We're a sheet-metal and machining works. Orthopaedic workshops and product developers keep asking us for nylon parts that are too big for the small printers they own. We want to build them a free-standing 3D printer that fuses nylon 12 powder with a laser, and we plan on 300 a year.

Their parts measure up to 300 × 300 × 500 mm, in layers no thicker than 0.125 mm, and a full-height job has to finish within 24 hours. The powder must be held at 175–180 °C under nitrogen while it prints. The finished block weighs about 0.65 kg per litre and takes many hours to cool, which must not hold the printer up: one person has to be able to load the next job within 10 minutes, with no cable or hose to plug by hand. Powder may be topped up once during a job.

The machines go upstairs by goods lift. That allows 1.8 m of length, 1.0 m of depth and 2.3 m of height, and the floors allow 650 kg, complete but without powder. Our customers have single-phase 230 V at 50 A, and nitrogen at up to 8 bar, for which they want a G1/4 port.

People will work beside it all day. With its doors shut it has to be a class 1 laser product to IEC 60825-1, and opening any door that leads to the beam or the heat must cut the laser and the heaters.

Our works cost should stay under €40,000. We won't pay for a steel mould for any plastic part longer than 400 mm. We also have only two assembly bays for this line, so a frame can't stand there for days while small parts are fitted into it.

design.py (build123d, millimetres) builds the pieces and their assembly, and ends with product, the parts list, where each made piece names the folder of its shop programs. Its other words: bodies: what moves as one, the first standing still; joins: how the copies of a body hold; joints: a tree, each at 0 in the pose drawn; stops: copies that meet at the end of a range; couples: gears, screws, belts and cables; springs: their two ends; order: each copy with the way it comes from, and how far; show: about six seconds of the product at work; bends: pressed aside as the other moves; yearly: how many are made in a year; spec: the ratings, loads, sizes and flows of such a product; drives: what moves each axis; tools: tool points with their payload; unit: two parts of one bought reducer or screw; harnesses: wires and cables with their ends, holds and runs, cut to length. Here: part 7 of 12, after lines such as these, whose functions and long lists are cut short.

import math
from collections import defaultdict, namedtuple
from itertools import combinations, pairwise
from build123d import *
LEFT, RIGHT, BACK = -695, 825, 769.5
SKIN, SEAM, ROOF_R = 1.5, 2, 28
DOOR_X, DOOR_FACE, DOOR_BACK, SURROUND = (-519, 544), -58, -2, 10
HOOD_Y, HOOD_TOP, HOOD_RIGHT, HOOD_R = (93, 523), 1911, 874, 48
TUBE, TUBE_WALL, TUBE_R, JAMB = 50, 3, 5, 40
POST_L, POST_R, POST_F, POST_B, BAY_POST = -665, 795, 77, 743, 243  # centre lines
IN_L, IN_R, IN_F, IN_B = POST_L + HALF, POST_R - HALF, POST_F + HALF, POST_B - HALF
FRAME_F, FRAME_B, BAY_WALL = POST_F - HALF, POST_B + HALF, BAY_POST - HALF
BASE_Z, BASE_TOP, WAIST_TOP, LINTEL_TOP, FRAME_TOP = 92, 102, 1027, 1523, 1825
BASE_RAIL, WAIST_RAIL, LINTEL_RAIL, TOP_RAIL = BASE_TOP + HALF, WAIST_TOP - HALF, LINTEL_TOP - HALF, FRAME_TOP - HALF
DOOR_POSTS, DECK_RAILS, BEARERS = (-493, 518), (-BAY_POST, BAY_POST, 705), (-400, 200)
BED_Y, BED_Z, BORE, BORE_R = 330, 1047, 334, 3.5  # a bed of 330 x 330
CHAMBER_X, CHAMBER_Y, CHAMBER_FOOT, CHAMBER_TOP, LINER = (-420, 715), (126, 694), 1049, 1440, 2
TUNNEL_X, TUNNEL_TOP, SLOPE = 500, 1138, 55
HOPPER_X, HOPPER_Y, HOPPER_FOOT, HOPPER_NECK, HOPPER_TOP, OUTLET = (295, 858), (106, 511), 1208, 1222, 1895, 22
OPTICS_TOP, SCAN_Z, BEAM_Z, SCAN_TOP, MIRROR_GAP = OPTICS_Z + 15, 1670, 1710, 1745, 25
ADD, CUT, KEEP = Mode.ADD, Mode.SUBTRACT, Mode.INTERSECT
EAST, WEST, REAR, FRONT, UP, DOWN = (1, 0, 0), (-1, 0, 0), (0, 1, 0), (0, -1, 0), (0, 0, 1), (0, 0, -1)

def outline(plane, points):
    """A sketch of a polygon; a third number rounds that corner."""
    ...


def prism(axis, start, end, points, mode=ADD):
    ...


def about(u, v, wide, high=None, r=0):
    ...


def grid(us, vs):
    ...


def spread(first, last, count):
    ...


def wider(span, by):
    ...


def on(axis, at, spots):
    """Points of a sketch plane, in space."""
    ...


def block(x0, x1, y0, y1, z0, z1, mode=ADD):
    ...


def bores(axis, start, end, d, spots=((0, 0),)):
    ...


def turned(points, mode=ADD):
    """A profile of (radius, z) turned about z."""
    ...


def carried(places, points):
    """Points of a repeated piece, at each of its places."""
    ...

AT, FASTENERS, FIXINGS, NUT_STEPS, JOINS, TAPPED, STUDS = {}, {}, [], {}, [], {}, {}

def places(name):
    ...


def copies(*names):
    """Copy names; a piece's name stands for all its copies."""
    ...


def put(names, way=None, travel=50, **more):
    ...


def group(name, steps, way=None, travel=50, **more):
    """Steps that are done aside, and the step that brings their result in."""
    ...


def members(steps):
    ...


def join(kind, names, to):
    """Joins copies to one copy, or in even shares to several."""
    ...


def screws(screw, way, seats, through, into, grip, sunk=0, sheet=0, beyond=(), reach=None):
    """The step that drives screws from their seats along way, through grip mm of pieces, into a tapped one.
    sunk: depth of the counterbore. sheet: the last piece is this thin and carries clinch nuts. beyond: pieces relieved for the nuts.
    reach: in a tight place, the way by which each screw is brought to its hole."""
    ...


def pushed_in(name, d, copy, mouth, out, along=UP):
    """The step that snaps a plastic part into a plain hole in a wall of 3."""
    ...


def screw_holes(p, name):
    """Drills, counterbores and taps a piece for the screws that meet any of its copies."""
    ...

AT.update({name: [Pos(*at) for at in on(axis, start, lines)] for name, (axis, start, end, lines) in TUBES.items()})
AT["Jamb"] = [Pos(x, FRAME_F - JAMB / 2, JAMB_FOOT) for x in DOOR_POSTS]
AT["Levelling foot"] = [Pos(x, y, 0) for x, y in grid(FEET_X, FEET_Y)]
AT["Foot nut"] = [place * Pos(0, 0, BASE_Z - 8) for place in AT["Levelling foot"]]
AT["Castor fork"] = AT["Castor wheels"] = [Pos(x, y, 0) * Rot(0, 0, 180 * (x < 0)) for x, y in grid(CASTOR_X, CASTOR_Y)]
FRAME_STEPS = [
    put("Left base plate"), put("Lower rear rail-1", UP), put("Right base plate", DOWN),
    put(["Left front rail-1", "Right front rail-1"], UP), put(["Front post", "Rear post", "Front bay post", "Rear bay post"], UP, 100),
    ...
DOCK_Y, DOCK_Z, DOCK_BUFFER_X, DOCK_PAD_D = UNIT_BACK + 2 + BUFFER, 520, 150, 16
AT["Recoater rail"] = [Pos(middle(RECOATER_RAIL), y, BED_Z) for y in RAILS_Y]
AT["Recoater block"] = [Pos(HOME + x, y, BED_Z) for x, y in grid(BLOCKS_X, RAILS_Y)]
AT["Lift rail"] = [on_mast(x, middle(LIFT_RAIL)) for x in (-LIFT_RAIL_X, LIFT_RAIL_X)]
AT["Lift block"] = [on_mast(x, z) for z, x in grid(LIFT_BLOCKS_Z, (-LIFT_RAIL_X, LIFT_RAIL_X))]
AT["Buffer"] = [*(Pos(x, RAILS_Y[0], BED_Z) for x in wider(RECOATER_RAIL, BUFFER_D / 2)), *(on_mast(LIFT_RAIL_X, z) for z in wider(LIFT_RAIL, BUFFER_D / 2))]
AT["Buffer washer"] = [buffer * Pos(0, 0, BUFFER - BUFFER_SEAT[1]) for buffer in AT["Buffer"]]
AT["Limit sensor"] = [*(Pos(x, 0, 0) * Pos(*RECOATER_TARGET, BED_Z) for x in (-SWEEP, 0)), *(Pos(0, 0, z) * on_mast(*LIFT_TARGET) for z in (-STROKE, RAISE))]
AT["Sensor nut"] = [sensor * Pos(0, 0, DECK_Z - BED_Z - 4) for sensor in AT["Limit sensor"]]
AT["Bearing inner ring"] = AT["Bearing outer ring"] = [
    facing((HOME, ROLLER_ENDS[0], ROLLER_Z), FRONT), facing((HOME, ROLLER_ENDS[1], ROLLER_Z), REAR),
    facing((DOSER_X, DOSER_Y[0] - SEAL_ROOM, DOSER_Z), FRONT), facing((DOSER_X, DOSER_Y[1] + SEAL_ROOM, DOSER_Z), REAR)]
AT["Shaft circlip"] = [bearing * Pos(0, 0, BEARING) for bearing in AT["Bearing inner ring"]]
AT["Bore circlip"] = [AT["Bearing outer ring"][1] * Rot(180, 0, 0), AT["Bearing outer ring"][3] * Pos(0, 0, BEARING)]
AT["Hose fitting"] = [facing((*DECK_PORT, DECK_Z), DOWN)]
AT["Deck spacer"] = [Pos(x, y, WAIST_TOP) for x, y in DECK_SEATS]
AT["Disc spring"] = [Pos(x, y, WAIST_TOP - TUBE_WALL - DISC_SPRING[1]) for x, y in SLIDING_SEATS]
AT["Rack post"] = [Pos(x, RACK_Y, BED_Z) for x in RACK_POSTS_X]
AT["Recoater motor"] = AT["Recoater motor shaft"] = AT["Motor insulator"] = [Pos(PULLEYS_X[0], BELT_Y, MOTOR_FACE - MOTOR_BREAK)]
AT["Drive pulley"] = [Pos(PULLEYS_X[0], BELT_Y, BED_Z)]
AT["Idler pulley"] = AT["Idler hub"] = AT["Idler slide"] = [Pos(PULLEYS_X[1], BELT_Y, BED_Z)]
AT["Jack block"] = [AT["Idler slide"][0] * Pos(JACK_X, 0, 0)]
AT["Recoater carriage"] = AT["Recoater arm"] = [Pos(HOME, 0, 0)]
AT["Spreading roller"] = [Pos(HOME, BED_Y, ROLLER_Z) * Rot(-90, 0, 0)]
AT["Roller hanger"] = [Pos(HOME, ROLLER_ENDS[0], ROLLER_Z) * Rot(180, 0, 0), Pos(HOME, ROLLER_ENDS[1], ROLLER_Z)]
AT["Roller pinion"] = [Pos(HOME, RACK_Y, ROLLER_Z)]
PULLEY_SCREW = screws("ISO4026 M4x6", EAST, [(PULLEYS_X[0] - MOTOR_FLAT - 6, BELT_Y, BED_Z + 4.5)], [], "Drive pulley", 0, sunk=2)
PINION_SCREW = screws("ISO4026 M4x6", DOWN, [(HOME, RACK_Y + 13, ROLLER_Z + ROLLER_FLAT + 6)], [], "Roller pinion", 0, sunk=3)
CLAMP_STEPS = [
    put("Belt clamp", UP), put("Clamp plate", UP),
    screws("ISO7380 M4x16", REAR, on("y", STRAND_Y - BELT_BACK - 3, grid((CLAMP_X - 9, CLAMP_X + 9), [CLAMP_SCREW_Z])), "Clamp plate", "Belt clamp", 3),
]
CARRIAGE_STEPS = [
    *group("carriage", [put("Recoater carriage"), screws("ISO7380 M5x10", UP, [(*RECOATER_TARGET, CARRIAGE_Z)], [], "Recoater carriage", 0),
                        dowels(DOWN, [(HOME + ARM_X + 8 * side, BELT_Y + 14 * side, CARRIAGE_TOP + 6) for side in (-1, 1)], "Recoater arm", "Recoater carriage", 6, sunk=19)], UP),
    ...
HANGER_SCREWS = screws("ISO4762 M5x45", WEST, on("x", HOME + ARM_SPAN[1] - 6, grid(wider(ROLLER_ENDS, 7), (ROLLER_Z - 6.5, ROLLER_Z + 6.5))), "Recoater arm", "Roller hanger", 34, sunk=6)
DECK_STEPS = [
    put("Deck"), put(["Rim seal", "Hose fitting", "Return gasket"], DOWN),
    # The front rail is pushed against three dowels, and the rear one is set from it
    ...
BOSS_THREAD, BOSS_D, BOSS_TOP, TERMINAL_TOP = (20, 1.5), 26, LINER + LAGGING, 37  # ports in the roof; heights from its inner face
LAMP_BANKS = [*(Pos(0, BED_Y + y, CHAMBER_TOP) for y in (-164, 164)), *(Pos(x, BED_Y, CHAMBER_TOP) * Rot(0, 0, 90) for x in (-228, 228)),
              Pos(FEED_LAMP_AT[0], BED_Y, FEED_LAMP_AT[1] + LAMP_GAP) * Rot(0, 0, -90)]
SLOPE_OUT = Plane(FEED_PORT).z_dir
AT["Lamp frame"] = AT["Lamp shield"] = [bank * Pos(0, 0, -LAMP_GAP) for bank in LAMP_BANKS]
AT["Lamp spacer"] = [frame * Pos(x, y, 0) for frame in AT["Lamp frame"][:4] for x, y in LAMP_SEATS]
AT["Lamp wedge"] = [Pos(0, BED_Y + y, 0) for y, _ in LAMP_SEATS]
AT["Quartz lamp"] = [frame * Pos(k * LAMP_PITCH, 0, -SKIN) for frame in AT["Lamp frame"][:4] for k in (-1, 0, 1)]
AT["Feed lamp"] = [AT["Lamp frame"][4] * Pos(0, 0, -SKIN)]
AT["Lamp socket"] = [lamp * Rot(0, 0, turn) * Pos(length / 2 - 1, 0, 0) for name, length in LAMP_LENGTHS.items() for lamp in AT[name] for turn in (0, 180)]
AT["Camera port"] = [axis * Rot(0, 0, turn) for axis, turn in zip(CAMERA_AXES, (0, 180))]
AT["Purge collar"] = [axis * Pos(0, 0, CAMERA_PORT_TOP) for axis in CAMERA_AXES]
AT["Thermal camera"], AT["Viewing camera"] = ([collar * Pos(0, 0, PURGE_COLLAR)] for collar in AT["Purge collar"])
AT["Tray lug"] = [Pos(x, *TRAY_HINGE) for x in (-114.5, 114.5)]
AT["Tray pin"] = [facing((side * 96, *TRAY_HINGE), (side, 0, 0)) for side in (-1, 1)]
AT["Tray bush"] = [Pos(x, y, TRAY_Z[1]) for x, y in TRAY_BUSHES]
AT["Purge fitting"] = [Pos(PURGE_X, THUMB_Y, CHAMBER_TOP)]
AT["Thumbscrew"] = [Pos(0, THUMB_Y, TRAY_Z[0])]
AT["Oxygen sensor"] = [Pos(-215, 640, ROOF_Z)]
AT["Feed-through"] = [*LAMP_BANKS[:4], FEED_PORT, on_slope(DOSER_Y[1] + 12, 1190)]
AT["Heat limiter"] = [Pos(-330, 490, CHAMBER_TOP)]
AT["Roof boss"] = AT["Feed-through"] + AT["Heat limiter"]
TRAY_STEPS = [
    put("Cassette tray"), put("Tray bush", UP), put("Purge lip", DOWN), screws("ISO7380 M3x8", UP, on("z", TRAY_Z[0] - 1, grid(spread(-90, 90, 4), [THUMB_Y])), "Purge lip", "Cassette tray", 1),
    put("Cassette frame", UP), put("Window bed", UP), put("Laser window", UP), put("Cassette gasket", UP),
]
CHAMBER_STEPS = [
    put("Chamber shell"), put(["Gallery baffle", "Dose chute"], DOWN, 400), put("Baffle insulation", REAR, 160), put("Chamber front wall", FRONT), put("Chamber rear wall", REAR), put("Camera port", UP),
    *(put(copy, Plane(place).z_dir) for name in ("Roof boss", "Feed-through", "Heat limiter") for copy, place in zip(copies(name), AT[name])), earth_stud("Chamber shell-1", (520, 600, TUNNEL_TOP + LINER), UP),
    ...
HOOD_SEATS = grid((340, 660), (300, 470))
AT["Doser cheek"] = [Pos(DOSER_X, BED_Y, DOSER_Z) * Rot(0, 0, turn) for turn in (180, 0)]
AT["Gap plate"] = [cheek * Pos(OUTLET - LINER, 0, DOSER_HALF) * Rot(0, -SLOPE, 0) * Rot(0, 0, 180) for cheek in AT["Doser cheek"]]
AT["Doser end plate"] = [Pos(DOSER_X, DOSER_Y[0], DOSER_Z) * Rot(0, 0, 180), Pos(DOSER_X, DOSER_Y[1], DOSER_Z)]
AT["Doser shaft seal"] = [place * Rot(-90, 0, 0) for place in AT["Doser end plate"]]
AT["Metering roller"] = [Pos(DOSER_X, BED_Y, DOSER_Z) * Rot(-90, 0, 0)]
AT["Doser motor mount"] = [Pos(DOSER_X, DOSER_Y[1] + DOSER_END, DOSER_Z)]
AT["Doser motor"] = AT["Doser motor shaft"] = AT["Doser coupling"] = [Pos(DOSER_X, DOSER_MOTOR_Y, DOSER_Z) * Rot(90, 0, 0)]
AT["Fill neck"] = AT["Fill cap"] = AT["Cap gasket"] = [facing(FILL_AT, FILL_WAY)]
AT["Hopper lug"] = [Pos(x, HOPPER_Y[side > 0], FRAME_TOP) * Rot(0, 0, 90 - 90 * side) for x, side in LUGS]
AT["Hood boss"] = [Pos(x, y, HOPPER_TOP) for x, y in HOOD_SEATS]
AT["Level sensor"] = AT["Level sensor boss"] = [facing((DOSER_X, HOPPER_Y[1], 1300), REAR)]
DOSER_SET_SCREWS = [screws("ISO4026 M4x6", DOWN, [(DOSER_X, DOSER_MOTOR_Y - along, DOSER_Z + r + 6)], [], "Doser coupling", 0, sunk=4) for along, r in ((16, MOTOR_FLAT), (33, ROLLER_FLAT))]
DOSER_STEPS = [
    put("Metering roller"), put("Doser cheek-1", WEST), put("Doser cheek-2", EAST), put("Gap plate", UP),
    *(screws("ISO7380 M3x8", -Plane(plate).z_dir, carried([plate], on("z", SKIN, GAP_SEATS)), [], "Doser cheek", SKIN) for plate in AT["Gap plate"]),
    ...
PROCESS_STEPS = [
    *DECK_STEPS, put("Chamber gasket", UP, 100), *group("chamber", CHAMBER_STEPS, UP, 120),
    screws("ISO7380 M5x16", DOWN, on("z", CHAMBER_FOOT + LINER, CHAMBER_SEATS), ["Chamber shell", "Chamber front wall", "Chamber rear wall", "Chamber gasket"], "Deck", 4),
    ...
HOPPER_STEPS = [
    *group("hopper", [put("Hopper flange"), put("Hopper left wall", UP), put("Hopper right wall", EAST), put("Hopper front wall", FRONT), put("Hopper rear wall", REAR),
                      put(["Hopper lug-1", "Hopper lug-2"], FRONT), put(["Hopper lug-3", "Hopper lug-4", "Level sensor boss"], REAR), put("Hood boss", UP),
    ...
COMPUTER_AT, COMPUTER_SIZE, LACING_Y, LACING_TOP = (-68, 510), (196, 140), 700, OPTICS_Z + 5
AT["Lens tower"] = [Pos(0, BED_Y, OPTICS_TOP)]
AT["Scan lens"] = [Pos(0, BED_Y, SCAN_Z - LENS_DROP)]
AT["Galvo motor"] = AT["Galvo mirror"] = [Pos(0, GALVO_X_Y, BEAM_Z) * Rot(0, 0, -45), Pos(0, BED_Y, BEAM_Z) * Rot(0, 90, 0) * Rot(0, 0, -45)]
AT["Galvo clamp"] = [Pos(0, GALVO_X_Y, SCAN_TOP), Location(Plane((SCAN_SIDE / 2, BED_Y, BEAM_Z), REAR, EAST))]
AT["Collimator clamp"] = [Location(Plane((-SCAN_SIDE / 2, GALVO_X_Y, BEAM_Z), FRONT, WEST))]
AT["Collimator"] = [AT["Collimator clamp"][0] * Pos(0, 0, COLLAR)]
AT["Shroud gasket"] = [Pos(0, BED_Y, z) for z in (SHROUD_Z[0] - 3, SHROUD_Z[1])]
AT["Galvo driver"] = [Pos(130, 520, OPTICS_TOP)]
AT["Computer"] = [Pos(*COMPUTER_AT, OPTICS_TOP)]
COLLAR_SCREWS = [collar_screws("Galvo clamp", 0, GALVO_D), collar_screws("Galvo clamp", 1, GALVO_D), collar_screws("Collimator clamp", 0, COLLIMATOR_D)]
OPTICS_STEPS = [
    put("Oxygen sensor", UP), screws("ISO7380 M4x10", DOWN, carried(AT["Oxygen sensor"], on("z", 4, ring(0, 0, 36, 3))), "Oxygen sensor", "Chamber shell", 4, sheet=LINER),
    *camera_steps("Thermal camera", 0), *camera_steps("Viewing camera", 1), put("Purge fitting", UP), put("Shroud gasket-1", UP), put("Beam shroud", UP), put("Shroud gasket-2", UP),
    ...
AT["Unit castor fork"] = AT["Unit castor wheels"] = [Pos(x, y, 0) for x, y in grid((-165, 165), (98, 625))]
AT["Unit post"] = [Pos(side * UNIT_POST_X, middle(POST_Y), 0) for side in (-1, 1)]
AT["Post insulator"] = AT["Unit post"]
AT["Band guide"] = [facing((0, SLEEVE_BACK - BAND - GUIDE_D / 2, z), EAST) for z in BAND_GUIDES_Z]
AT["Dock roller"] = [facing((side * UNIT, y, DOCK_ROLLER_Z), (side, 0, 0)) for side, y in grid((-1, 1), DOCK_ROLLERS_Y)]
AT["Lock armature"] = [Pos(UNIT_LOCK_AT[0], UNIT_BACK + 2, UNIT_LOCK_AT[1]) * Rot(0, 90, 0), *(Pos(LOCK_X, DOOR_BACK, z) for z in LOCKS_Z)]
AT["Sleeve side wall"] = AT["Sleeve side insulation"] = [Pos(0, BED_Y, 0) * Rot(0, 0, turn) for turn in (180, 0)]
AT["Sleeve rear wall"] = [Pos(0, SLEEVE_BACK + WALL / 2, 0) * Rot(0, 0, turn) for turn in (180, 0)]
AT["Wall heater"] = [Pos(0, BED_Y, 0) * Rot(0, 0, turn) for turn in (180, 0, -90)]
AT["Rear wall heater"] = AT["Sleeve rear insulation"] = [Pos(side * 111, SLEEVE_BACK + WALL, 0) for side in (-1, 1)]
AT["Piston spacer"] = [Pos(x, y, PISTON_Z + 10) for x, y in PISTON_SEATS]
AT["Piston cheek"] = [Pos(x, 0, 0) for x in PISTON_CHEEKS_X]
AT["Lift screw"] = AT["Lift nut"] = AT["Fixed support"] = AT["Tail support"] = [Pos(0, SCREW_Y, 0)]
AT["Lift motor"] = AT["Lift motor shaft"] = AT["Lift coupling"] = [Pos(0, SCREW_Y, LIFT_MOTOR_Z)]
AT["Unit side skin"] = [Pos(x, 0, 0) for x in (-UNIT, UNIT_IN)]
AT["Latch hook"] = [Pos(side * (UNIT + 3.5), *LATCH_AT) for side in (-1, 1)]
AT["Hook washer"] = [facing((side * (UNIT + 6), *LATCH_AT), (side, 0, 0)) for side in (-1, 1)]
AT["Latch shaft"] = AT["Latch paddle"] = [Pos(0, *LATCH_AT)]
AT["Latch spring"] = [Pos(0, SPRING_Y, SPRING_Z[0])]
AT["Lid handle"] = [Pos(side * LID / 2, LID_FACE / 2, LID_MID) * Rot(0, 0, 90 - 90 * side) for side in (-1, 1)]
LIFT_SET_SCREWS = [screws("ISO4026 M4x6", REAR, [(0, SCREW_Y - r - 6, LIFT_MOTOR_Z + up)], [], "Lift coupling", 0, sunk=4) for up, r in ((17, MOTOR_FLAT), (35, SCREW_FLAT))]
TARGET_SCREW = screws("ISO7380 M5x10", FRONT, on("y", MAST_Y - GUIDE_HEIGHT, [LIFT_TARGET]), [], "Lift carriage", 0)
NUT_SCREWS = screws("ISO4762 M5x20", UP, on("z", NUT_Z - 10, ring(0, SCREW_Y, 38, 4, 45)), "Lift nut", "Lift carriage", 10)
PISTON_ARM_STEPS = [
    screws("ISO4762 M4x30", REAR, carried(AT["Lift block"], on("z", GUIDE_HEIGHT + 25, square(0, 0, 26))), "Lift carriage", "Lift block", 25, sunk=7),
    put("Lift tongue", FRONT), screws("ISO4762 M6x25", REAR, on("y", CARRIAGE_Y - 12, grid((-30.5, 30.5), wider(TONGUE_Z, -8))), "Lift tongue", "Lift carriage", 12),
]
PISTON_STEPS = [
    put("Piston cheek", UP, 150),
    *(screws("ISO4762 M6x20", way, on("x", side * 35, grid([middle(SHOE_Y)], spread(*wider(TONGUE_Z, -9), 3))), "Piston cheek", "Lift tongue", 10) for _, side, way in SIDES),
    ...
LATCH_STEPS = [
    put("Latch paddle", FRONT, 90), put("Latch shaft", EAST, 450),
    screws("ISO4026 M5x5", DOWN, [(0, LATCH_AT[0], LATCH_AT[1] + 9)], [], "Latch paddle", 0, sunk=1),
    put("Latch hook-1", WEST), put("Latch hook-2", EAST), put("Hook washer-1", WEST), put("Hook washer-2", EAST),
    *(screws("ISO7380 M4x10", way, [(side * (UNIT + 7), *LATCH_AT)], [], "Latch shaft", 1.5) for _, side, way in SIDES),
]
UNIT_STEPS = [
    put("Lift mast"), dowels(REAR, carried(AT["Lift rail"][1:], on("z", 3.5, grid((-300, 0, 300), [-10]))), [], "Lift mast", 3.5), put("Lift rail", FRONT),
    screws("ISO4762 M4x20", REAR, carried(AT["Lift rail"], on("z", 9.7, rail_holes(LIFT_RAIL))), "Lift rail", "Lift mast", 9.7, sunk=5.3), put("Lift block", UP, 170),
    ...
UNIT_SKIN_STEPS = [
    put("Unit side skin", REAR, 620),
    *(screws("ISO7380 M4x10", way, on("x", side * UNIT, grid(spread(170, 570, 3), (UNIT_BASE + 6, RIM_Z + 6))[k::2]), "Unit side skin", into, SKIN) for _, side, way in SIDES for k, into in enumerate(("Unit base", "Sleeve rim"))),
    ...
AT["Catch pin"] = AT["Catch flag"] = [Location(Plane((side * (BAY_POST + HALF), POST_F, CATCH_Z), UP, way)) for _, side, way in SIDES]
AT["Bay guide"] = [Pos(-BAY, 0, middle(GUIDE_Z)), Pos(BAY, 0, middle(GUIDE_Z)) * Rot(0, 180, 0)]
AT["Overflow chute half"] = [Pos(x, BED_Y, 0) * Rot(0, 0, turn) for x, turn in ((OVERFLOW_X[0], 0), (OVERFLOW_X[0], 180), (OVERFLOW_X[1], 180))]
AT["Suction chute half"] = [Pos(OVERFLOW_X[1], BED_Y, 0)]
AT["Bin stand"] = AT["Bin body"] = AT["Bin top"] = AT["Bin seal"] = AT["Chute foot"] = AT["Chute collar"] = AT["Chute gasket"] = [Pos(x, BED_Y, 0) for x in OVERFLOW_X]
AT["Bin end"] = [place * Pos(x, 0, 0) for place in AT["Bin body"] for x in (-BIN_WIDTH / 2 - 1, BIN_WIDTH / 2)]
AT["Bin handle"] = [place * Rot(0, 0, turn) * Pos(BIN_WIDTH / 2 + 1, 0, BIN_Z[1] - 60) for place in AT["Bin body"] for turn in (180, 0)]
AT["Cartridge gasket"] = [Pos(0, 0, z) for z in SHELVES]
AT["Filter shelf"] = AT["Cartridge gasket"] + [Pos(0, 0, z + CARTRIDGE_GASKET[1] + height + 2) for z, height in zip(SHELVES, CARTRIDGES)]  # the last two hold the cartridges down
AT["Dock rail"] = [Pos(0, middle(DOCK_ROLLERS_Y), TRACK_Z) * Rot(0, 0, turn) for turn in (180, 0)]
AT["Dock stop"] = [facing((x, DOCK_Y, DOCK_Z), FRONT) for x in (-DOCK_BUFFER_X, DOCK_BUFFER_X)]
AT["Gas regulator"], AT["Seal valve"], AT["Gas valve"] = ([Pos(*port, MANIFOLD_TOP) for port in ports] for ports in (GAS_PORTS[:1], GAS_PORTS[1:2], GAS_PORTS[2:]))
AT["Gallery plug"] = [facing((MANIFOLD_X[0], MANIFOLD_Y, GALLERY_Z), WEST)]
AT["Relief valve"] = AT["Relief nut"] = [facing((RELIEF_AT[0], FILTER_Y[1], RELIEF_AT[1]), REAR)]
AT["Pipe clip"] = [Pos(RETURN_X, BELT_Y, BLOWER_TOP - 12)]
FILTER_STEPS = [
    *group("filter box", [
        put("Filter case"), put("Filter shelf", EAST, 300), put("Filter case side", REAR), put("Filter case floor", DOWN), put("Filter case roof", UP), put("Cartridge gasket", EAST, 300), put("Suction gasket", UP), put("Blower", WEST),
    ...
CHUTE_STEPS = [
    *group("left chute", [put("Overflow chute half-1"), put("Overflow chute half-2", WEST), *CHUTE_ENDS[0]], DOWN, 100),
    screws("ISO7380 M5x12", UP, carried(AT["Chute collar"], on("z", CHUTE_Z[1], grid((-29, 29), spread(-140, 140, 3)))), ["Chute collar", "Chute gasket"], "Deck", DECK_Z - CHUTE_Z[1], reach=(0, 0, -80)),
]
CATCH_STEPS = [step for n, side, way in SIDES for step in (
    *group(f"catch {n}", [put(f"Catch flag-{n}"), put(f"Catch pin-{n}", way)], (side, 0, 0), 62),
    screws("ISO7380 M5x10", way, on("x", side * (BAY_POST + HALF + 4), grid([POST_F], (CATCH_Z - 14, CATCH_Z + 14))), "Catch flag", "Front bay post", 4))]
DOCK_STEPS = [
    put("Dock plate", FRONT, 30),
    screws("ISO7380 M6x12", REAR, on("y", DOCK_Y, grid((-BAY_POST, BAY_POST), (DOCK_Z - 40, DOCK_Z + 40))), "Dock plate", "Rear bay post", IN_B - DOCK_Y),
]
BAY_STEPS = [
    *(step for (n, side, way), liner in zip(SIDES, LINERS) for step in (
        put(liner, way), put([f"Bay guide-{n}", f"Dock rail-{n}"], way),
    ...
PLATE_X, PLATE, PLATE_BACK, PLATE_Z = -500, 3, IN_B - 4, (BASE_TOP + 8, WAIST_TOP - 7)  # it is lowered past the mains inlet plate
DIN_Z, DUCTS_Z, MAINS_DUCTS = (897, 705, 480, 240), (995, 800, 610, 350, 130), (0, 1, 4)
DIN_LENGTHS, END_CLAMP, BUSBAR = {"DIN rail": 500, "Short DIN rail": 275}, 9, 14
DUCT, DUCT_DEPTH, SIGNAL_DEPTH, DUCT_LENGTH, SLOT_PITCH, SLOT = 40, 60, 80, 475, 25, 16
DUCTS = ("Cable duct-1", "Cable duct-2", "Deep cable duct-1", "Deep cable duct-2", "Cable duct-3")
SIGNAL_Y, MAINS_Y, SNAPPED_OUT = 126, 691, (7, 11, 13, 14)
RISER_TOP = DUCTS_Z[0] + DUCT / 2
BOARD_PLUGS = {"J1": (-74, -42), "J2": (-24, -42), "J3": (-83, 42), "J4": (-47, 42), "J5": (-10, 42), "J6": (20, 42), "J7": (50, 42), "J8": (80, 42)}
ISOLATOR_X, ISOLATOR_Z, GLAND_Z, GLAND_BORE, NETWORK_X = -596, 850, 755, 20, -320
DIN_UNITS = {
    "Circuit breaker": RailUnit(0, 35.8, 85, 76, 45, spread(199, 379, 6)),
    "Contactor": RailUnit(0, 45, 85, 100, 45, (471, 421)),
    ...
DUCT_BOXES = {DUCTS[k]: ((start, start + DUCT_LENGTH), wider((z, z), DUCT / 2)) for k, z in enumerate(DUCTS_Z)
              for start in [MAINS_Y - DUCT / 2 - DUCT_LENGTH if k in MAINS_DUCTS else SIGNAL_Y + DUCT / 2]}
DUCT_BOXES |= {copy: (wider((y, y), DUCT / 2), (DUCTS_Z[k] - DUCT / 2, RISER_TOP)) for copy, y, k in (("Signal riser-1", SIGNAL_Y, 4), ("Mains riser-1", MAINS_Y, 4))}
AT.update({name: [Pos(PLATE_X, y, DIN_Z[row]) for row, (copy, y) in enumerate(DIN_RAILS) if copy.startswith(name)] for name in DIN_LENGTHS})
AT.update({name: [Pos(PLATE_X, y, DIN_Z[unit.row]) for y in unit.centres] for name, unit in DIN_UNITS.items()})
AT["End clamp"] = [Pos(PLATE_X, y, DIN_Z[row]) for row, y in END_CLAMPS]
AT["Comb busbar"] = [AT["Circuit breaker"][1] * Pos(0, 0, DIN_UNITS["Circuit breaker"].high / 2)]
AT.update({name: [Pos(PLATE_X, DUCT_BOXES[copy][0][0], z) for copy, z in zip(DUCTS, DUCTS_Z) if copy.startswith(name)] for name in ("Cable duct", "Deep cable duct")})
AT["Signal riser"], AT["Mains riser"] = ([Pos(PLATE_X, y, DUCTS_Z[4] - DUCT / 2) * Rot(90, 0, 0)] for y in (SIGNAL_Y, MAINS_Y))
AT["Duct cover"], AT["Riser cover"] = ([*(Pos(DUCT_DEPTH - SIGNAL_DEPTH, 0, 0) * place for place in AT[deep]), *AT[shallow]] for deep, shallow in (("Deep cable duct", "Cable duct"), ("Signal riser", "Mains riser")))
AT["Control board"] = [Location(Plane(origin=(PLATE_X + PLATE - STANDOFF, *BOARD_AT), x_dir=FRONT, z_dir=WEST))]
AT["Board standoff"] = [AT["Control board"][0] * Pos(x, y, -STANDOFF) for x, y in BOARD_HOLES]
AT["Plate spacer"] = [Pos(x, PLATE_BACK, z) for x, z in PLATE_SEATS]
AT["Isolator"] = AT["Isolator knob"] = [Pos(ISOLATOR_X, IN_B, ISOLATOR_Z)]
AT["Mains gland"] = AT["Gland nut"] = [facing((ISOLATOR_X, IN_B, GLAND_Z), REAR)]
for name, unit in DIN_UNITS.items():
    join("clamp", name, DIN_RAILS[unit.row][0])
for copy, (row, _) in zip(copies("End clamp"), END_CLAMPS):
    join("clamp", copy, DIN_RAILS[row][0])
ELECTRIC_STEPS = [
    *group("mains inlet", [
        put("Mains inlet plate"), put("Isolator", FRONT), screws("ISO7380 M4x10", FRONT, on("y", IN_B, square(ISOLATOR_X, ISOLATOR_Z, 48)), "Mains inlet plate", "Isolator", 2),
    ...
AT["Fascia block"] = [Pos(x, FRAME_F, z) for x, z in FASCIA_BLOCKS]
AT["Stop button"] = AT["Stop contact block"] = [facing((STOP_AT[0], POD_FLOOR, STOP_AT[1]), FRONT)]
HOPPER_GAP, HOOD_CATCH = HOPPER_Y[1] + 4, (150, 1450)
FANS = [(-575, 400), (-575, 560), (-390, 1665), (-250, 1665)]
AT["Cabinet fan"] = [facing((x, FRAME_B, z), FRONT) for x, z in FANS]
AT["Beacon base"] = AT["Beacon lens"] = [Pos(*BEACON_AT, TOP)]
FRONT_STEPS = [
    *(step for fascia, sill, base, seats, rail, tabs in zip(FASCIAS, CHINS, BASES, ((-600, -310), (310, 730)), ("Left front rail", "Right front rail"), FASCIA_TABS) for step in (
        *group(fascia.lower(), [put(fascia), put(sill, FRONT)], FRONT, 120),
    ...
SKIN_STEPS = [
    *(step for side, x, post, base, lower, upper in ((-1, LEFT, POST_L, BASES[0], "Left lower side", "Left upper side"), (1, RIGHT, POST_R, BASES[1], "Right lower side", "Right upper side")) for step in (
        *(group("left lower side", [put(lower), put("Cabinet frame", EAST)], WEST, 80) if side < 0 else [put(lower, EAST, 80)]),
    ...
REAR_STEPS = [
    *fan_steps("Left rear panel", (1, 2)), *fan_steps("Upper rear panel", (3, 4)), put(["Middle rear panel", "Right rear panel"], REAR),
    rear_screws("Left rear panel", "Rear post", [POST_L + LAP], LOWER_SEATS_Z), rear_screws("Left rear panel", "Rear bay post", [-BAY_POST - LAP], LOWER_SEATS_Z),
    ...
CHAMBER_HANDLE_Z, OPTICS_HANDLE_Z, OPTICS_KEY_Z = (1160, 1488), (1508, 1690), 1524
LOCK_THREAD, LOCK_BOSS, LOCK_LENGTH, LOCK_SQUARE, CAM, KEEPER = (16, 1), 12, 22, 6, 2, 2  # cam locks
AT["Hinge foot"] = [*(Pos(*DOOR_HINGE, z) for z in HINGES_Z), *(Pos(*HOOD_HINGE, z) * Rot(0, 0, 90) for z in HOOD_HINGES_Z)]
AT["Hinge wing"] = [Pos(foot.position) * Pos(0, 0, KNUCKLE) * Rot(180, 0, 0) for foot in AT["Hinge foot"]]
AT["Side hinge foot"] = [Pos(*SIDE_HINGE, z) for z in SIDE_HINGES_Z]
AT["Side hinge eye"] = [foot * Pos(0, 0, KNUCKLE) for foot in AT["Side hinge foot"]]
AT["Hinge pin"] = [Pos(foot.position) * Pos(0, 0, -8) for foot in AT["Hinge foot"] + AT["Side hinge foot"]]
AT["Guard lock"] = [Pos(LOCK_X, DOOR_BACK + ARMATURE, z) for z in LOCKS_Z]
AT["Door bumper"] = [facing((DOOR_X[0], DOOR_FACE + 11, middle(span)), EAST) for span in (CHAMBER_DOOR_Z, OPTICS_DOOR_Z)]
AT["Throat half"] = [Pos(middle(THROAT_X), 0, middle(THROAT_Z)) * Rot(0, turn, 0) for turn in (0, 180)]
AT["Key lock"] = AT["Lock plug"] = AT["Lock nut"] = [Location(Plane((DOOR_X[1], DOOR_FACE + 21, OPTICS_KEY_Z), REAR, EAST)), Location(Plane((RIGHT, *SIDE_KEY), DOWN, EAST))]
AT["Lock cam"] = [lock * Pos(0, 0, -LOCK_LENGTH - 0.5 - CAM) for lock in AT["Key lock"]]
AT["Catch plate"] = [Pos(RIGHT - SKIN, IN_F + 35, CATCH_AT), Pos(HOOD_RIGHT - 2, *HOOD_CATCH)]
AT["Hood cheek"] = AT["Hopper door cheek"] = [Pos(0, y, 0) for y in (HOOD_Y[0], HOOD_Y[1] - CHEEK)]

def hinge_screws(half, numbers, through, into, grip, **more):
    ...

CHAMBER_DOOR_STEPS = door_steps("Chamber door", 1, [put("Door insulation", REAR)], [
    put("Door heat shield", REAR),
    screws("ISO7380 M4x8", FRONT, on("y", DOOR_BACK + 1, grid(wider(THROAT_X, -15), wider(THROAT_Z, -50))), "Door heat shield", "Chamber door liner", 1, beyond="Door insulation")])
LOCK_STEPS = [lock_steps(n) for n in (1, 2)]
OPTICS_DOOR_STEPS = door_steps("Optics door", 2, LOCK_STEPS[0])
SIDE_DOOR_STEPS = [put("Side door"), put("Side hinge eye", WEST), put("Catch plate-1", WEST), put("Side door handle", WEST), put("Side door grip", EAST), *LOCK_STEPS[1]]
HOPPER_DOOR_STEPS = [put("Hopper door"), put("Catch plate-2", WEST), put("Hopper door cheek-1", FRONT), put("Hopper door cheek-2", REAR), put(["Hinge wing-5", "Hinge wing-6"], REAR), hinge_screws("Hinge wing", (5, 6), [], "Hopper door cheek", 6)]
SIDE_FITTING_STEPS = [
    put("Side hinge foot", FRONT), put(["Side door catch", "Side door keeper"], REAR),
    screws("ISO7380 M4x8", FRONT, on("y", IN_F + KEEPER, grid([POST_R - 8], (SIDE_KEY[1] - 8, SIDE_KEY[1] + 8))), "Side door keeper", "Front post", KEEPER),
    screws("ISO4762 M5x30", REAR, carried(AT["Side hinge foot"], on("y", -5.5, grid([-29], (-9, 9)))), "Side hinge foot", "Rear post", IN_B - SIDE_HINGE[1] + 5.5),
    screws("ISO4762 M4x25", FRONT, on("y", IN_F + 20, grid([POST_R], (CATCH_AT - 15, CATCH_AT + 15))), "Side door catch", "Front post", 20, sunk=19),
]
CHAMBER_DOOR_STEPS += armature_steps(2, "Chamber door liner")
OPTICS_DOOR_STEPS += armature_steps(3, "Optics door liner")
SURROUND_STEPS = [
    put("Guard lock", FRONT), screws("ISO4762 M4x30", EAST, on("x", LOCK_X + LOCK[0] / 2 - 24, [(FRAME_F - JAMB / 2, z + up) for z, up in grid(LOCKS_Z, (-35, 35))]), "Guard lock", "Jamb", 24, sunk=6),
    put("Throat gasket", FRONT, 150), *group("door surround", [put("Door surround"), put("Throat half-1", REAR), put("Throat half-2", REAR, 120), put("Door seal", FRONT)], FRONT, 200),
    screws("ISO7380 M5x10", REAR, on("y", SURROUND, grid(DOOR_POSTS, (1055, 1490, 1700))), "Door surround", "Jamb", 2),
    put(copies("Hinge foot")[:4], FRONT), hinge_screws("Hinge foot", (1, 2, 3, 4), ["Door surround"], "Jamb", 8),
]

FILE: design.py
DOOR_STEPS = [
    put("Optics door keeper", FRONT), screws("ISO7380 M4x10", REAR, on("y", SURROUND - KEEPER, grid(DOOR_POSTS[1:], (OPTICS_KEY_Z, OPTICS_KEY_Z + 11))), ["Optics door keeper", "Door surround"], "Jamb", KEEPER + 2),
    *group("hood", [put("Hood top"), put("Hood cheek", DOWN, 70)], UP, 80),
    screws("ISO7380 M5x10", DOWN, on("z", HOOD_TOP, HOOD_SEATS), "Hood top", "Hood boss", 2),
    put(["Hinge foot-5", "Hinge foot-6"], EAST), hinge_screws("Hinge foot", (5, 6), [], "Right upper side", 6, sheet=SKIN),
    put("Hopper door catch", EAST),
    screws("ISO7380 M4x10", WEST, on("x", RIGHT + 4, grid([HOOD_CATCH[0]], (HOOD_CATCH[1] - 27, HOOD_CATCH[1] + 27))), "Hopper door catch", "Right upper side", 4, sheet=SKIN),
    *group("hopper door", HOPPER_DOOR_STEPS, EAST, 150), *group("side door", SIDE_DOOR_STEPS, EAST),
    *group("chamber door", CHAMBER_DOOR_STEPS, FRONT, 100), *group("optics door", OPTICS_DOOR_STEPS, FRONT, 100),
    put(copies("Hinge pin")[:4], path=[[0, 0, 64], [-40, 0, 0]]), put(copies("Hinge pin")[4:6], UP, 64), put(copies("Hinge pin")[6:], path=[[0, 0, 64], [-90, 0, 0]], singly=True),
]

# ======================================================================== Wiring and hoses
MOUNT, MOUNT_HOLE, BUSHING, BARB = 7, 6.5, 30, 0.5  # height of a tie mount; holes for the parts that snap in
SADDLE_FLOOR, PLATES = 1.5, ("Dock plate", "Optics plate", "Lift mast", "Lift carriage", "Unit base")  # these are too thick for a barb, and are tapped for saddles
HARNESSES, BOARD_PINS, MOUNT_STEPS = [], defaultdict(list), defaultdict(list)
SINGLE_ENDS = ("ferrule", "screw", "ring", "strip", "open")  # wires of one net share these
COLOURS = {"L": "brown", "N": "blue", "PE": "green-yellow", "+24V": "red", "+48V": "orange", "+5V": "violet", "GND": "black"}
CORES = {"0.14": 1.05, "0.25": 1.3, "0.34": 1.45, "0.5": 1.8, "0.14 PTFE": 0.9, "0.25 PTFE": 1.05, "0.25 PTFE 600 V": 1.2, "0.75 PTFE": 1.7}  # across the insulation
SOCKETS = {"USB-A": (12.5, 5, 12), "USB-B": (8.5, 8, 9), "USB-C": (8.5, 3, 6.5), "HDMI": (14, 5, 9), "RJ45": (12, 7, 13), "D-sub 15": (25, 7.8, 6), "D-sub 25": (39, 7.8, 6),
           "JST XH 2": (7.5, 6, 5), "JST XH 4": (12.5, 6, 5), "JST PH 6": (14, 4.7, 4.5), "pluggable 3.81 2": (8, 7.5, 7), "pluggable 5.08 2": (10.5, 8.5, 8)}  # along the row, across, deep
HEADERS = {"Micro-Fit": (3, 6), "Mini-Fit": (4.2, 9), "Mega-Fit": (5.7, 11)}  # of two rows: pitch, depth
Hold = namedtuple("Hold", "at words")


def spot(point):
    return tuple(round(v, 1) for v in (point.at if isinstance(point, Hold) else point))


def foot_on(point, start, end):
    way = Vector(end) - Vector(start)
    return spot(Vector(start) + way * min(1, max(0, (Vector(point) - Vector(start)).dot(way) / way.dot(way))))


def colour(net):
    return COLOURS.get(net.partition("_")[0], "white")


def duct_of(line):
    """The duct that most of a line lies in."""
    points = [Vector(a) + (Vector(b) - Vector(a)) * s for a, b in zip(line, line[1:]) for s in spread(0, 1, 2 + int(math.dist(a, b) / 5))]
    ducts = [copy for at in points for copy, (y, z) in DUCT_BOXES.items() if 0 < PLATE_X - at.X < DUCT_DEPTH and y[0] <= at.Y <= y[1] and z[0] <= at.Z <= z[1]]
    return max(ducts, key=ducts.count) if len(ducts) > 0.7 * len(points) else None


class Harness:
    """Lines that branch like a tree between ends, and the wires in them. Outside the ducts they are covered, but for tails up to bare."""

    def __init__(self, name, after="top", cover=None, bare=130):
        self.name, self.after, self.cover, self.bare = name, after, cover, bare
        self.links, self.pins, self.names, self.free = defaultdict(list), defaultdict(list), {}, {}
        self.parts = {"ends": {}, "holds": {}, "wires": [], "cables": []}
        HARNESSES.append(self)

    def link(self, *line):
        for a, b in zip(line, line[1:]):
            if a != b:
                self.links[a].append(b)
                self.links[b].append(a)

    def unlink(self, a, b):
        self.links[a].remove(b)
        self.links[b].remove(a)

    def hold(self, at, words):
        self.names[at] = f"h{len(self.parts['holds']) + 1}"
        self.parts["holds"][self.names[at]] = {**words, "at": list(at)}

    def way(self, *points, slack=None):
        """A line that branches off at the nearest place of those before it. It is dressed by hand, or hangs free with so much slack."""
        line = [spot(point) for point in points]
        if self.links:
            foot, a, b = min(((foot_on(line[0], a, b), a, b) for a in self.links for b in self.links[a]), key=lambda near: math.dist(near[0], line[0]))
            foot = next((at for at in (a, b) if math.dist(at, foot) < 6), foot)
            self.unlink(a, b)
            self.link(a, foot, b)
            line = [foot, *line[math.dist(foot, line[0]) < 3 and len(line) > 1 and not isinstance(points[0], Hold):]]
        self.link(*line)
        for point in points:
            if isinstance(point, Hold) and spot(point) not in self.names:
                self.hold(spot(point), point.words)
        if slack is not None:
            self.free[line[-1]] = slack

    def plug(self, name, words, at, *lead, slack=None):
        self.names[spot(at)], self.parts["ends"][name] = name, words
        self.way(*((*lead[::-1], at) if self.links else (at, *lead)), slack=slack)
        return name

    def end(self, copy, by, at, out, *lead, slack=None, **more):
        """An end on a bought unit, led from there along the points."""
        name = copy + "'" * sum(end.get("on") == copy for end in self.parts["ends"].values())
        return self.plug(name, {"on": copy, "by": by, "at": list(spot(at)), "out": list(out), **more}, at, *lead, slack=slack)

    def pin(self, name, net):
        end = self.parts["ends"][name]
        pins = BOARD_PINS[name] if "board" in end else self.pins[name]
        if net not in pins or not end.get("by", "").startswith(SINGLE_ENDS):
            pins.append(net)
        return str(len(pins) - pins[::-1].index(net))

    def wires(self, size, amps, nets, *ends):
        """A wire of each net from end to end."""
        self.parts["wires"] += [[net, f"{a}.{self.pin(a, net)}", f"{b}.{self.pin(b, net)}", f"{size} {colour(net)}", amps * (net != "PE")] for a, b in zip(ends, ends[1:]) for net in nets.split()]

    def cable(self, kind, d, a, b, amps=0, nets="", pins=()):
        cores = [[net, self.pin(a, net), pins[k] if pins else self.pin(b, net), colour(net), amps * (net != "PE")] for k, net in enumerate(nets.split())]
        self.parts["cables"].append({"kind": kind, "d": d, "from": a, "to": b, **({"cores": cores} if cores else {})})

    def cores(self, size, amps, nets, a, b):
        """A cable with a core for each net."""
        count = len(nets.split())
        self.cable(f"{count}x{size} cable", round(CORES[size] * (1.2 * math.sqrt(count) + 0.2) + 1.3, 1), a, b, amps, nets)

    def runs(self, start, before=None):
        for step in (at for at in self.links[start] if at != before):
            line = [start, step]
            while line[-1] not in self.names and len(self.links[line[-1]]) == 2:
                line += [at for at in self.links[line[-1]] if at != line[-2]]
            last, duct = line[-1], duct_of(line)
            if last not in self.names:
                ways = [(Vector(at) - Vector(last)).normalized() for at in self.links[last]]
                a, b = min(combinations(ways, 2), key=lambda pair: pair[0].dot(pair[1]))
                self.hold(last, {"along": list((b - a).normalized())})
            length = sum(map(math.dist, line, line[1:]))
            corners = [b for a, b, c in zip(line, line[1:], line[2:]) if math.dist(foot_on(b, a, c), b) > 2] or [at for at in line[1:-1] if math.dist(at, start) > 2][:1]
            covered = self.cover and not duct and (length > self.bare or all(self.names[at] in self.parts["holds"] for at in (start, last)))
            yield {"via": [self.names[start], round(length + self.free[last]) if last in self.free else 0, *map(list, corners), self.names[last]],
                   **({} if last in self.free else {"dressed": True}), **({"in": duct} if duct else {}), **({"cover": self.cover} if covered else {})}
            yield from self.runs(last, line[-2])

    def laid(self):
        """The harness for the product; lines that lead to no end are cut back."""
        while stubs := [at for at, others in self.links.items() if len(others) == 1 and at not in self.names]:
            self.unlink(stubs[0], self.links[stubs[0]][0])
        runs = list(self.runs(next(at for at, name in self.names.items() if name in self.parts["ends"])))
        after = members(MOUNT_STEPS[self.after])[-1] if self.after in MOUNT_STEPS else self.after
        return {"name": self.name, "after": after, "runs": runs, **{key: part for key, part in self.parts.items() if part}}


def tie(copy, mouth, out, along, d, stage="frame", reach=None):
    """Ties a bundle of d to a mount that snaps into a wall, or to a saddle that is screwed to a plate, at a stage of the assembly."""
    piece, face = copy.rpartition("-")[0], Plane(mouth, along, out)
    mount = "Tie saddle" if piece in PLATES else "Tie mount"
    if piece in PLATES:
        AT.setdefault(mount, []).append(Location(face))
        MOUNT_STEPS[stage] += [put(copies(mount)[-1], out, 5), screws("ISO7380 M3x8", -face.z_dir, [face.offset(SADDLE_FLOOR).origin], mount, piece, SADDLE_FLOOR, MOUNT - SADDLE_FLOOR, reach=reach)]
    else:
        MOUNT_STEPS[stage].append(pushed_in(mount, MOUNT_HOLE, copy, mouth, out, along))
    return Hold(face.offset(MOUNT + d / 2).origin, {"tie": copies(mount)[-1], "along": list(along)})


def ties(copy, mouths, out, along, d, stage="frame"):
    return [tie(copy, mouth, out, along, d, stage) for mouth in mouths]


def pad(copy, at, out, along, d, stage="frame"):
    """Likewise to a pad that is bonded to a wall which mustn't have holes."""
    AT.setdefault("Tie pad", []).append(Location(Plane(at, along, out)))
    join("glue", copies("Tie pad")[-1], copy)
    MOUNT_STEPS[stage].append(put(copies("Tie pad")[-1], out, 5))
    return Hold(Vector(at) + Vector(out) * (MOUNT + d / 2), {"tie": copies("Tie pad")[-1], "along": list(along)})


def laced(x, d):
    return Hold((x, LACING_Y, LACING_TOP + d / 2), {"tie": "Lacing bar-1", "along": list(EAST)})


def loose(at, along):
    return Hold(at, {"along": list(along)})


def off_plate(lane, *spots):
    """Points of the cabinet. Each harness has a lane of its own, so far off the plate."""
    return on("x", PLATE_X - lane, spots)


def along_duct(h, lane, k, low=0):
    h.way(*off_plate(lane, *grid(DUCT_BOXES[DUCTS[k]][0], [DUCTS_Z[k] - low])))


def duct_slot(lane, y, row, side):
    """Where a wire enters the duct over (1) or under (-1) a row."""
    first = SIGNAL_Y + (DUCT + SLOT_PITCH) / 2
    return PLATE_X - lane, first + SLOT_PITCH * round((y - first) / SLOT_PITCH), DUCTS_Z[row + (side < 0)] - side * (DUCT / 2 + 6)


def terminal(h, copy, side, lane, aside=0, sweep=None):
    """Ferrules in the top (1) or bottom (-1) of a unit on the rails. sweep: how far along the duct a stiff cable leaves the trunk, and at what height."""
    name, _, number = copy.rpartition("-")
    unit = DIN_UNITS[name]
    y = unit.centres[int(number) - 1] + aside
    lead = off_plate(lane, *grid((y, y + sweep[0]), sweep[1:])) if sweep else [duct_slot(lane, y, unit.row, side)]
    return h.end(copy, "ferrule", (PLATE_X - lane, y, DIN_Z[unit.row] + side * unit.high / 2), (0, 0, side), *lead, row=list(REAR))


def board_plug(h, ref, lane):
    x, y = BOARD_PLUGS[ref]
    at, bend = carried(AT["Control board"], [(x, y, 12), (x, y, 48)])
    return h.plug(ref, {"board": "Control board-1", "ref": ref, "out": list(WEST), "keyed": "label"}, at, bend, duct_slot(lane, at[1], 2, math.copysign(1, y)))


def earth_ring(h, copy, out, *lead):
    stud, at, axis = STUDS[copy]
    return h.end(stud, "ring M6", at, out, *lead, row=list(axis))


def sensor_cable(h, plug, sensor, nets):
    h.cable("3x0.25 cable", 4.3, plug, sensor, 0.3, nets, "134")


def motor_cable(h, drive, motor, axis):
    h.cable("4x0.34 screened cable", 5.7, drive, motor, 2.8, f"{axis}_A1 {axis}_A2 {axis}_B1 {axis}_B2")


def fan_tail(h, n, hold, corner, slack):
    """Long enough to be plugged before the rear panel shuts."""
    x, z, _ = Vector(*FANS[n - 1]) + Vector(*corner) * 45
    return h.end(f"Cabinet fan-{n}", "JST XH 2", (x, FRAME_B - 25, z), FRONT, hold, slack=slack)


def patch_cable(name, kind, d, first, points, second, slack=None, row=None):
    """One ready-made cable or hose between two ends. row: how the first plug lies, if its unit leans."""
    h = Harness(name)
    a, line = h.end(*first, *points[:1], row=list(row or (EAST if first[3][0] == 0 else REAR))), []
    for point in points:
        line.append(point)
        if isinstance(point, Hold):
            h.way(*line, slack=slack)
            line = [point]
    h.cable(kind, d, a, h.end(*second, *line[::-1], slack=slack, row=list(EAST if second[3][0] == 0 else REAR)))


def sockets(name):
    """Sinks a socket into a bought unit for each plug that its first copy takes."""
    for end in (end for h in HARNESSES for end in h.parts["ends"].values() if end.get("on") == f"{name}-1"):
        family, _, columns = end["by"].partition(" 2x")
        if family in HEADERS:
            pitch, deep = HEADERS[family]
            wide, high = pitch * int(columns) + 1.4, 2 * pitch + 1.4
        elif family in SOCKETS:
            wide, high, deep = SOCKETS[family]
        else:
            continue
        mouth = places(name)[0].inverse() * Location(Plane(origin=end["at"], x_dir=end.get("row"), z_dir=end["out"]))
        extrude(outline(Plane(mouth), about(0, 0, wide, high, 1)), amount=deep, dir=-Plane(mouth).z_dir, mode=CUT)


def tie_bridge():
    prism("z", 0, MOUNT, about(0, 0, 16, 12, 1.5))
    block(-2.6, 2.6, -6, 6, 3.3, MOUNT - 1.7, CUT)


def barbed_stem(hole):
    """It passes a wall of 3 and spreads behind it."""
    stem, catch = hole / 2 - 0.1, -TUBE_WALL - 0.1
    turned([(0, 0), (stem, 0), (stem, catch), (hole / 2 + BARB, catch), (stem - 1, catch - 5), (0, catch - 5)])
    block(-1, 1, -hole, hole, catch - 5, 0, CUT)


def lined_hole(d, wall):
    barbed_stem(d)
    turned([(0, 0), (d / 2 + 2, 0), (d / 2 + 2, 1.6, 1), (0, 1.6)])
    bores("z", -10, 2, d - 2 * wall)

def make_tie_mount():
    with BuildPart() as p:
        barbed_stem(MOUNT_HOLE)
        prism("z", 0, 2, about(0, 0, 16, 20, 3))
        tie_bridge()
    return p.part


def make_tie_saddle():
    with BuildPart() as p:
        tie_bridge()
        screw_holes(p, "Tie saddle")
    return p.part


def make_tie_pad():
    with BuildPart() as p:
        prism("z", 0, 2, about(0, 0, 28, r=3))
        tie_bridge()
    return p.part


def make_snap_bushing():
    with BuildPart() as p:
        lined_hole(BUSHING, 3)
    return p.part


ABOVE, BELOW = 1, -1
RELAYS, BREAKERS = copies("Heater relay"), copies("Circuit breaker")
CIRCUITS = {3: (RELAYS[:2], 9.1), 4: (RELAYS[2:4], 9.1), 5: (RELAYS[4:5], 3), 6: (RELAYS[5:], 6.2)}  # breaker: its relays and amps
ZONES = [range(a, b) for a, b in pairwise((1, 4, 7, 10, 13, 15, 18))]  # of each relay: four banks, feed lamp and chute, build unit
LAMP_AMPS, FEED_AMPS, MAINS_AMPS, HOT_WIRE, HOT_CORE = 1.5, 2.6, 33, "1 mm2 PTFE", "0.75 PTFE"
LAMP_WIRE = "1 mm2 glass-fibre"  # nickel in mica and glass braid, to 450 C
BAY_CORE, AUX_CORE = "0.34", "0.25"  # mm2 behind the board's fuses of 4 A and 3 A
PLATE_PORTS_Y, DOCK_POWER_Z, DOCK_SIGNAL_Z = 646, 447.5, DOCK_Z + 83
UNIT_POWER, THERMISTORS = "L_15 L_16 L_17 N_F6", [f"NTC{n} GND" for n in range(1, 6)]
UNIT_SENSORS, BRAKE = [f"+24V_SENSE GND LIMIT{n}" for n in (3, 4)], "+24V_AUX BRAKE"
COMPUTER_Y, PORTS_Z = wider((COMPUTER_AT[1], COMPUTER_AT[1]), COMPUTER_SIZE[1] / 2), (OPTICS_TOP + 22, OPTICS_TOP + 44)
DRIVER_Y = (470, 570)


def wire_supply():
    """The installer's cable, to the isolator and the earth terminals; the link from there to the filter; the frame's bond."""
    h = Harness("Supply cable", cover="sleeve", bare=0)
    outside = h.plug("supply", {"by": "open", "at": [ISOLATOR_X, BACK + 30, GLAND_Z], "out": list(FRONT)}, (ISOLATOR_X, BACK + 30, GLAND_Z),
                     Hold((ISOLATOR_X, IN_B + 20, GLAND_Z), {"by": "Mains gland-1", "along": list(FRONT)}), slack=0)
    strip = h.plug("strip", {"by": "strip", "at": [ISOLATOR_X, IN_B - 18, GLAND_Z], "along": list(FRONT)}, (ISOLATOR_X, IN_B - 18, GLAND_Z), slack=0)
    earth = h.end("Terminal block-1", "ferrule", (-546, 638, 862), DOWN, (-546, 638, 834), (ISOLATOR_X, 638, 834), (ISOLATOR_X, 638, GLAND_Z))
    isolator = h.end("Isolator-1", "ferrule", (ISOLATOR_X, 670, ISOLATOR_Z - 36), DOWN, (ISOLATOR_X, 670, GLAND_Z), row=list(EAST), pitch=18)
    h.cable("3x10 rubber cable", GLAND_BORE, outside, strip, MAINS_AMPS, "L_IN N_IN PE")
    h.wires("10 mm2 flex", MAINS_AMPS, "L_IN N_IN", strip, isolator)
    h.wires("10 mm2 flex", 0, "PE", strip, earth)

    h = Harness("Isolator link")
    isolator = h.end("Isolator-1", "ferrule", (ISOLATOR_X, 670, ISOLATOR_Z + 36), UP, (ISOLATOR_X, 670, 966), (ISOLATOR_X, 578, 966), (-545, 578, 966), row=list(EAST), pitch=18)
    h.wires("10 mm2 flex", MAINS_AMPS, "L_ON N_ON", isolator, h.end("Mains filter-1", "ferrule", (-545, 578, 939.5), UP, row=list(REAR)))

    h = Harness("Frame bond")
    earth = h.end("Terminal block-1", "ferrule", (-546, 620, 932), UP, (-546, 620, 954), (IN_L + 6, 620, 954))
    h.wires("10 mm2 flex", 0, "PE", earth, earth_ring(h, "Side rail-1", DOWN))


def wire_mains(lane=35):
    """Filter, both contactors in series, and the busbar; the first breaker is fed ahead of the contactors."""
    h = Harness("Mains feed")
    along_duct(h, lane, 0)
    mains, first, second, logic = (terminal(h, copy, ABOVE, lane, aside) for copy, aside in (("Mains filter-1", -12.5), ("Contactor-1", -12.5), ("Contactor-2", -12.5), (BREAKERS[0], 0)))
    slot = duct_slot(lane, 310, 0, ABOVE)
    busbar = h.end("Comb busbar-1", "ferrule", (*slot[:2], AT["Comb busbar"][0].position.Z + BUSBAR), UP, row=list(EAST))
    h.wires("10 mm2 flex", MAINS_AMPS - 2, "L N", mains, first)
    h.wires("6 mm2 flex", 2, "L N", mains, logic)
    h.wires("10 mm2 flex", MAINS_AMPS - 2, "L_K2 N_K2", second, busbar)

    h, links = Harness("Contactor link"), [(y - 12.5, DIN_Z[0] - DIN_UNITS["Contactor"].high / 2) for y in DIN_UNITS["Contactor"].centres]
    h.way(*off_plate(DUCT_DEPTH + 8, *((y, DUCTS_Z[1] + 8) for y, _ in links)))
    h.wires("10 mm2 flex", MAINS_AMPS - 2, "L_K1 N_K1", *(h.end(copy, "ferrule", at, DOWN, row=list(REAR)) for copy, at in zip(copies("Contactor"), off_plate(DUCT_DEPTH + 8, *links))))

    h = Harness("Mains branches")
    h.way(*off_plate(lane, (196, DUCTS_Z[1] - 6), (MAINS_Y, DUCTS_Z[1] - 6), (MAINS_Y, DUCTS_Z[4]), (196, DUCTS_Z[4])))
    breakers = [terminal(h, copy, BELOW, lane) for copy in BREAKERS]
    earth = terminal(h, "Terminal block-1", BELOW, lane, -10)
    for n, supply in enumerate(("Logic supply-1", "Laser supply-1"), 1):
        inlet = terminal(h, supply, BELOW, lane)
        h.wires("1.5 mm2", 2 * n, f"L_F{n} N_F{n}", breakers[n - 1], inlet)
        h.wires("1.5 mm2", 0, "PE", earth, inlet)
    for n, (relays, amps) in CIRCUITS.items():
        h.wires("2.5 mm2" if amps > 8 else "1.5 mm2", amps, f"L_F{n} N_F{n}", breakers[n - 1], *(terminal(h, relay, ABOVE, lane) for relay in relays))


def wire_lamps(lane=49):
    """From the heater relays up the left rear post, and under the optics bearers to the feed-throughs."""
    h = Harness("Lamps", cover="grey braid")
    level, behind, slope = LINTEL_TOP - 12, HOPPER_Y[1] + 11, SLOPE_OUT
    h.way(*off_plate(lane, (196, DUCTS_Z[1]), (MAINS_Y, DUCTS_Z[1])), loose(*off_plate(lane, (MAINS_Y, RISER_TOP)), UP), *off_plate(lane, (MAINS_Y, 1050)), (POST_L, IN_B - 14, 1150),
          *ties("Rear post-1", on("y", IN_B, grid([POST_L], (1200, 1420))), FRONT, UP, 18), (POST_L, IN_B - 14, LINTEL_RAIL),
          tie("Upper rear rail-1", (-470, IN_B, LINTEL_RAIL), FRONT, EAST, 18), *ties("Upper rear rail-1", on("y", IN_B, grid((-170, 120), [LINTEL_RAIL])), FRONT, EAST, 17),
          (BEARERS[1], IN_B - 14, LINTEL_RAIL), tie("Optics bearer-2", (BEARERS[1], 580, LINTEL_TOP), DOWN, FRONT, 17),
          *ties("Optics bearer-2", on("z", LINTEL_TOP, grid([BEARERS[1]], (380, 210))), DOWN, FRONT, 7), (BEARERS[1], 150, level))
    h.way((BEARERS[1], 450, level), (LAMP_BANKS[3].position.X, 400, level), (LAMP_BANKS[3].position.X, BED_Y, level))
    h.way((BEARERS[0], IN_B - 50, level), *ties("Optics bearer-1", on("z", LINTEL_TOP, grid([BEARERS[0]], (600, 380))), DOWN, FRONT, 7), (BEARERS[0], 300, level))
    h.way((300, behind, level), pad("Hopper rear wall-1", (400, HOPPER_Y[1], level), REAR, EAST, 9, "top"), (480, behind, level), pad("Hopper rear wall-1", (480, HOPPER_Y[1], 1390), REAR, DOWN, 9, "top"),
          (480, behind, 1290), *carried(AT["Feed-through"][5:], [(0, 0, level - CHAMBER_TOP)]))
    relays = [terminal(h, relay, ABOVE, lane, 25) for relay in RELAYS[:5]]
    for k, place in enumerate(AT["Feed-through"]):
        top, bend = carried([place], [(0, 0, TERMINAL_TOP), (0, 0, level - CHAMBER_TOP)])
        port = h.end(f"Feed-through-{k + 1}", "ferrule", top, Plane(place).z_dir, bend, row=list(REAR), pitch=5)
        relay, zones, amps = (relays[k], ZONES[k], LAMP_AMPS) if k < 4 else (relays[4], [ZONES[4][k - 4]], FEED_AMPS)
        h.cores(HOT_CORE, amps * len(zones), " ".join(f"L_{zone}" for zone in zones) + f" N_F{3 + k // 2}", relay, port)
    earth = terminal(h, "Terminal block-1", BELOW, lane, -10)
    h.wires("2.5 mm2", 0, "PE", earth, earth_ring(h, "Hopper rear wall-1", UP, (520, behind - 4, 1350)))
    h.wires("2.5 mm2 silicone", 0, "PE", earth, earth_ring(h, "Chamber shell-1", FRONT, (520, 560, TUNNEL_TOP + 8), (520, 560, 1260)))
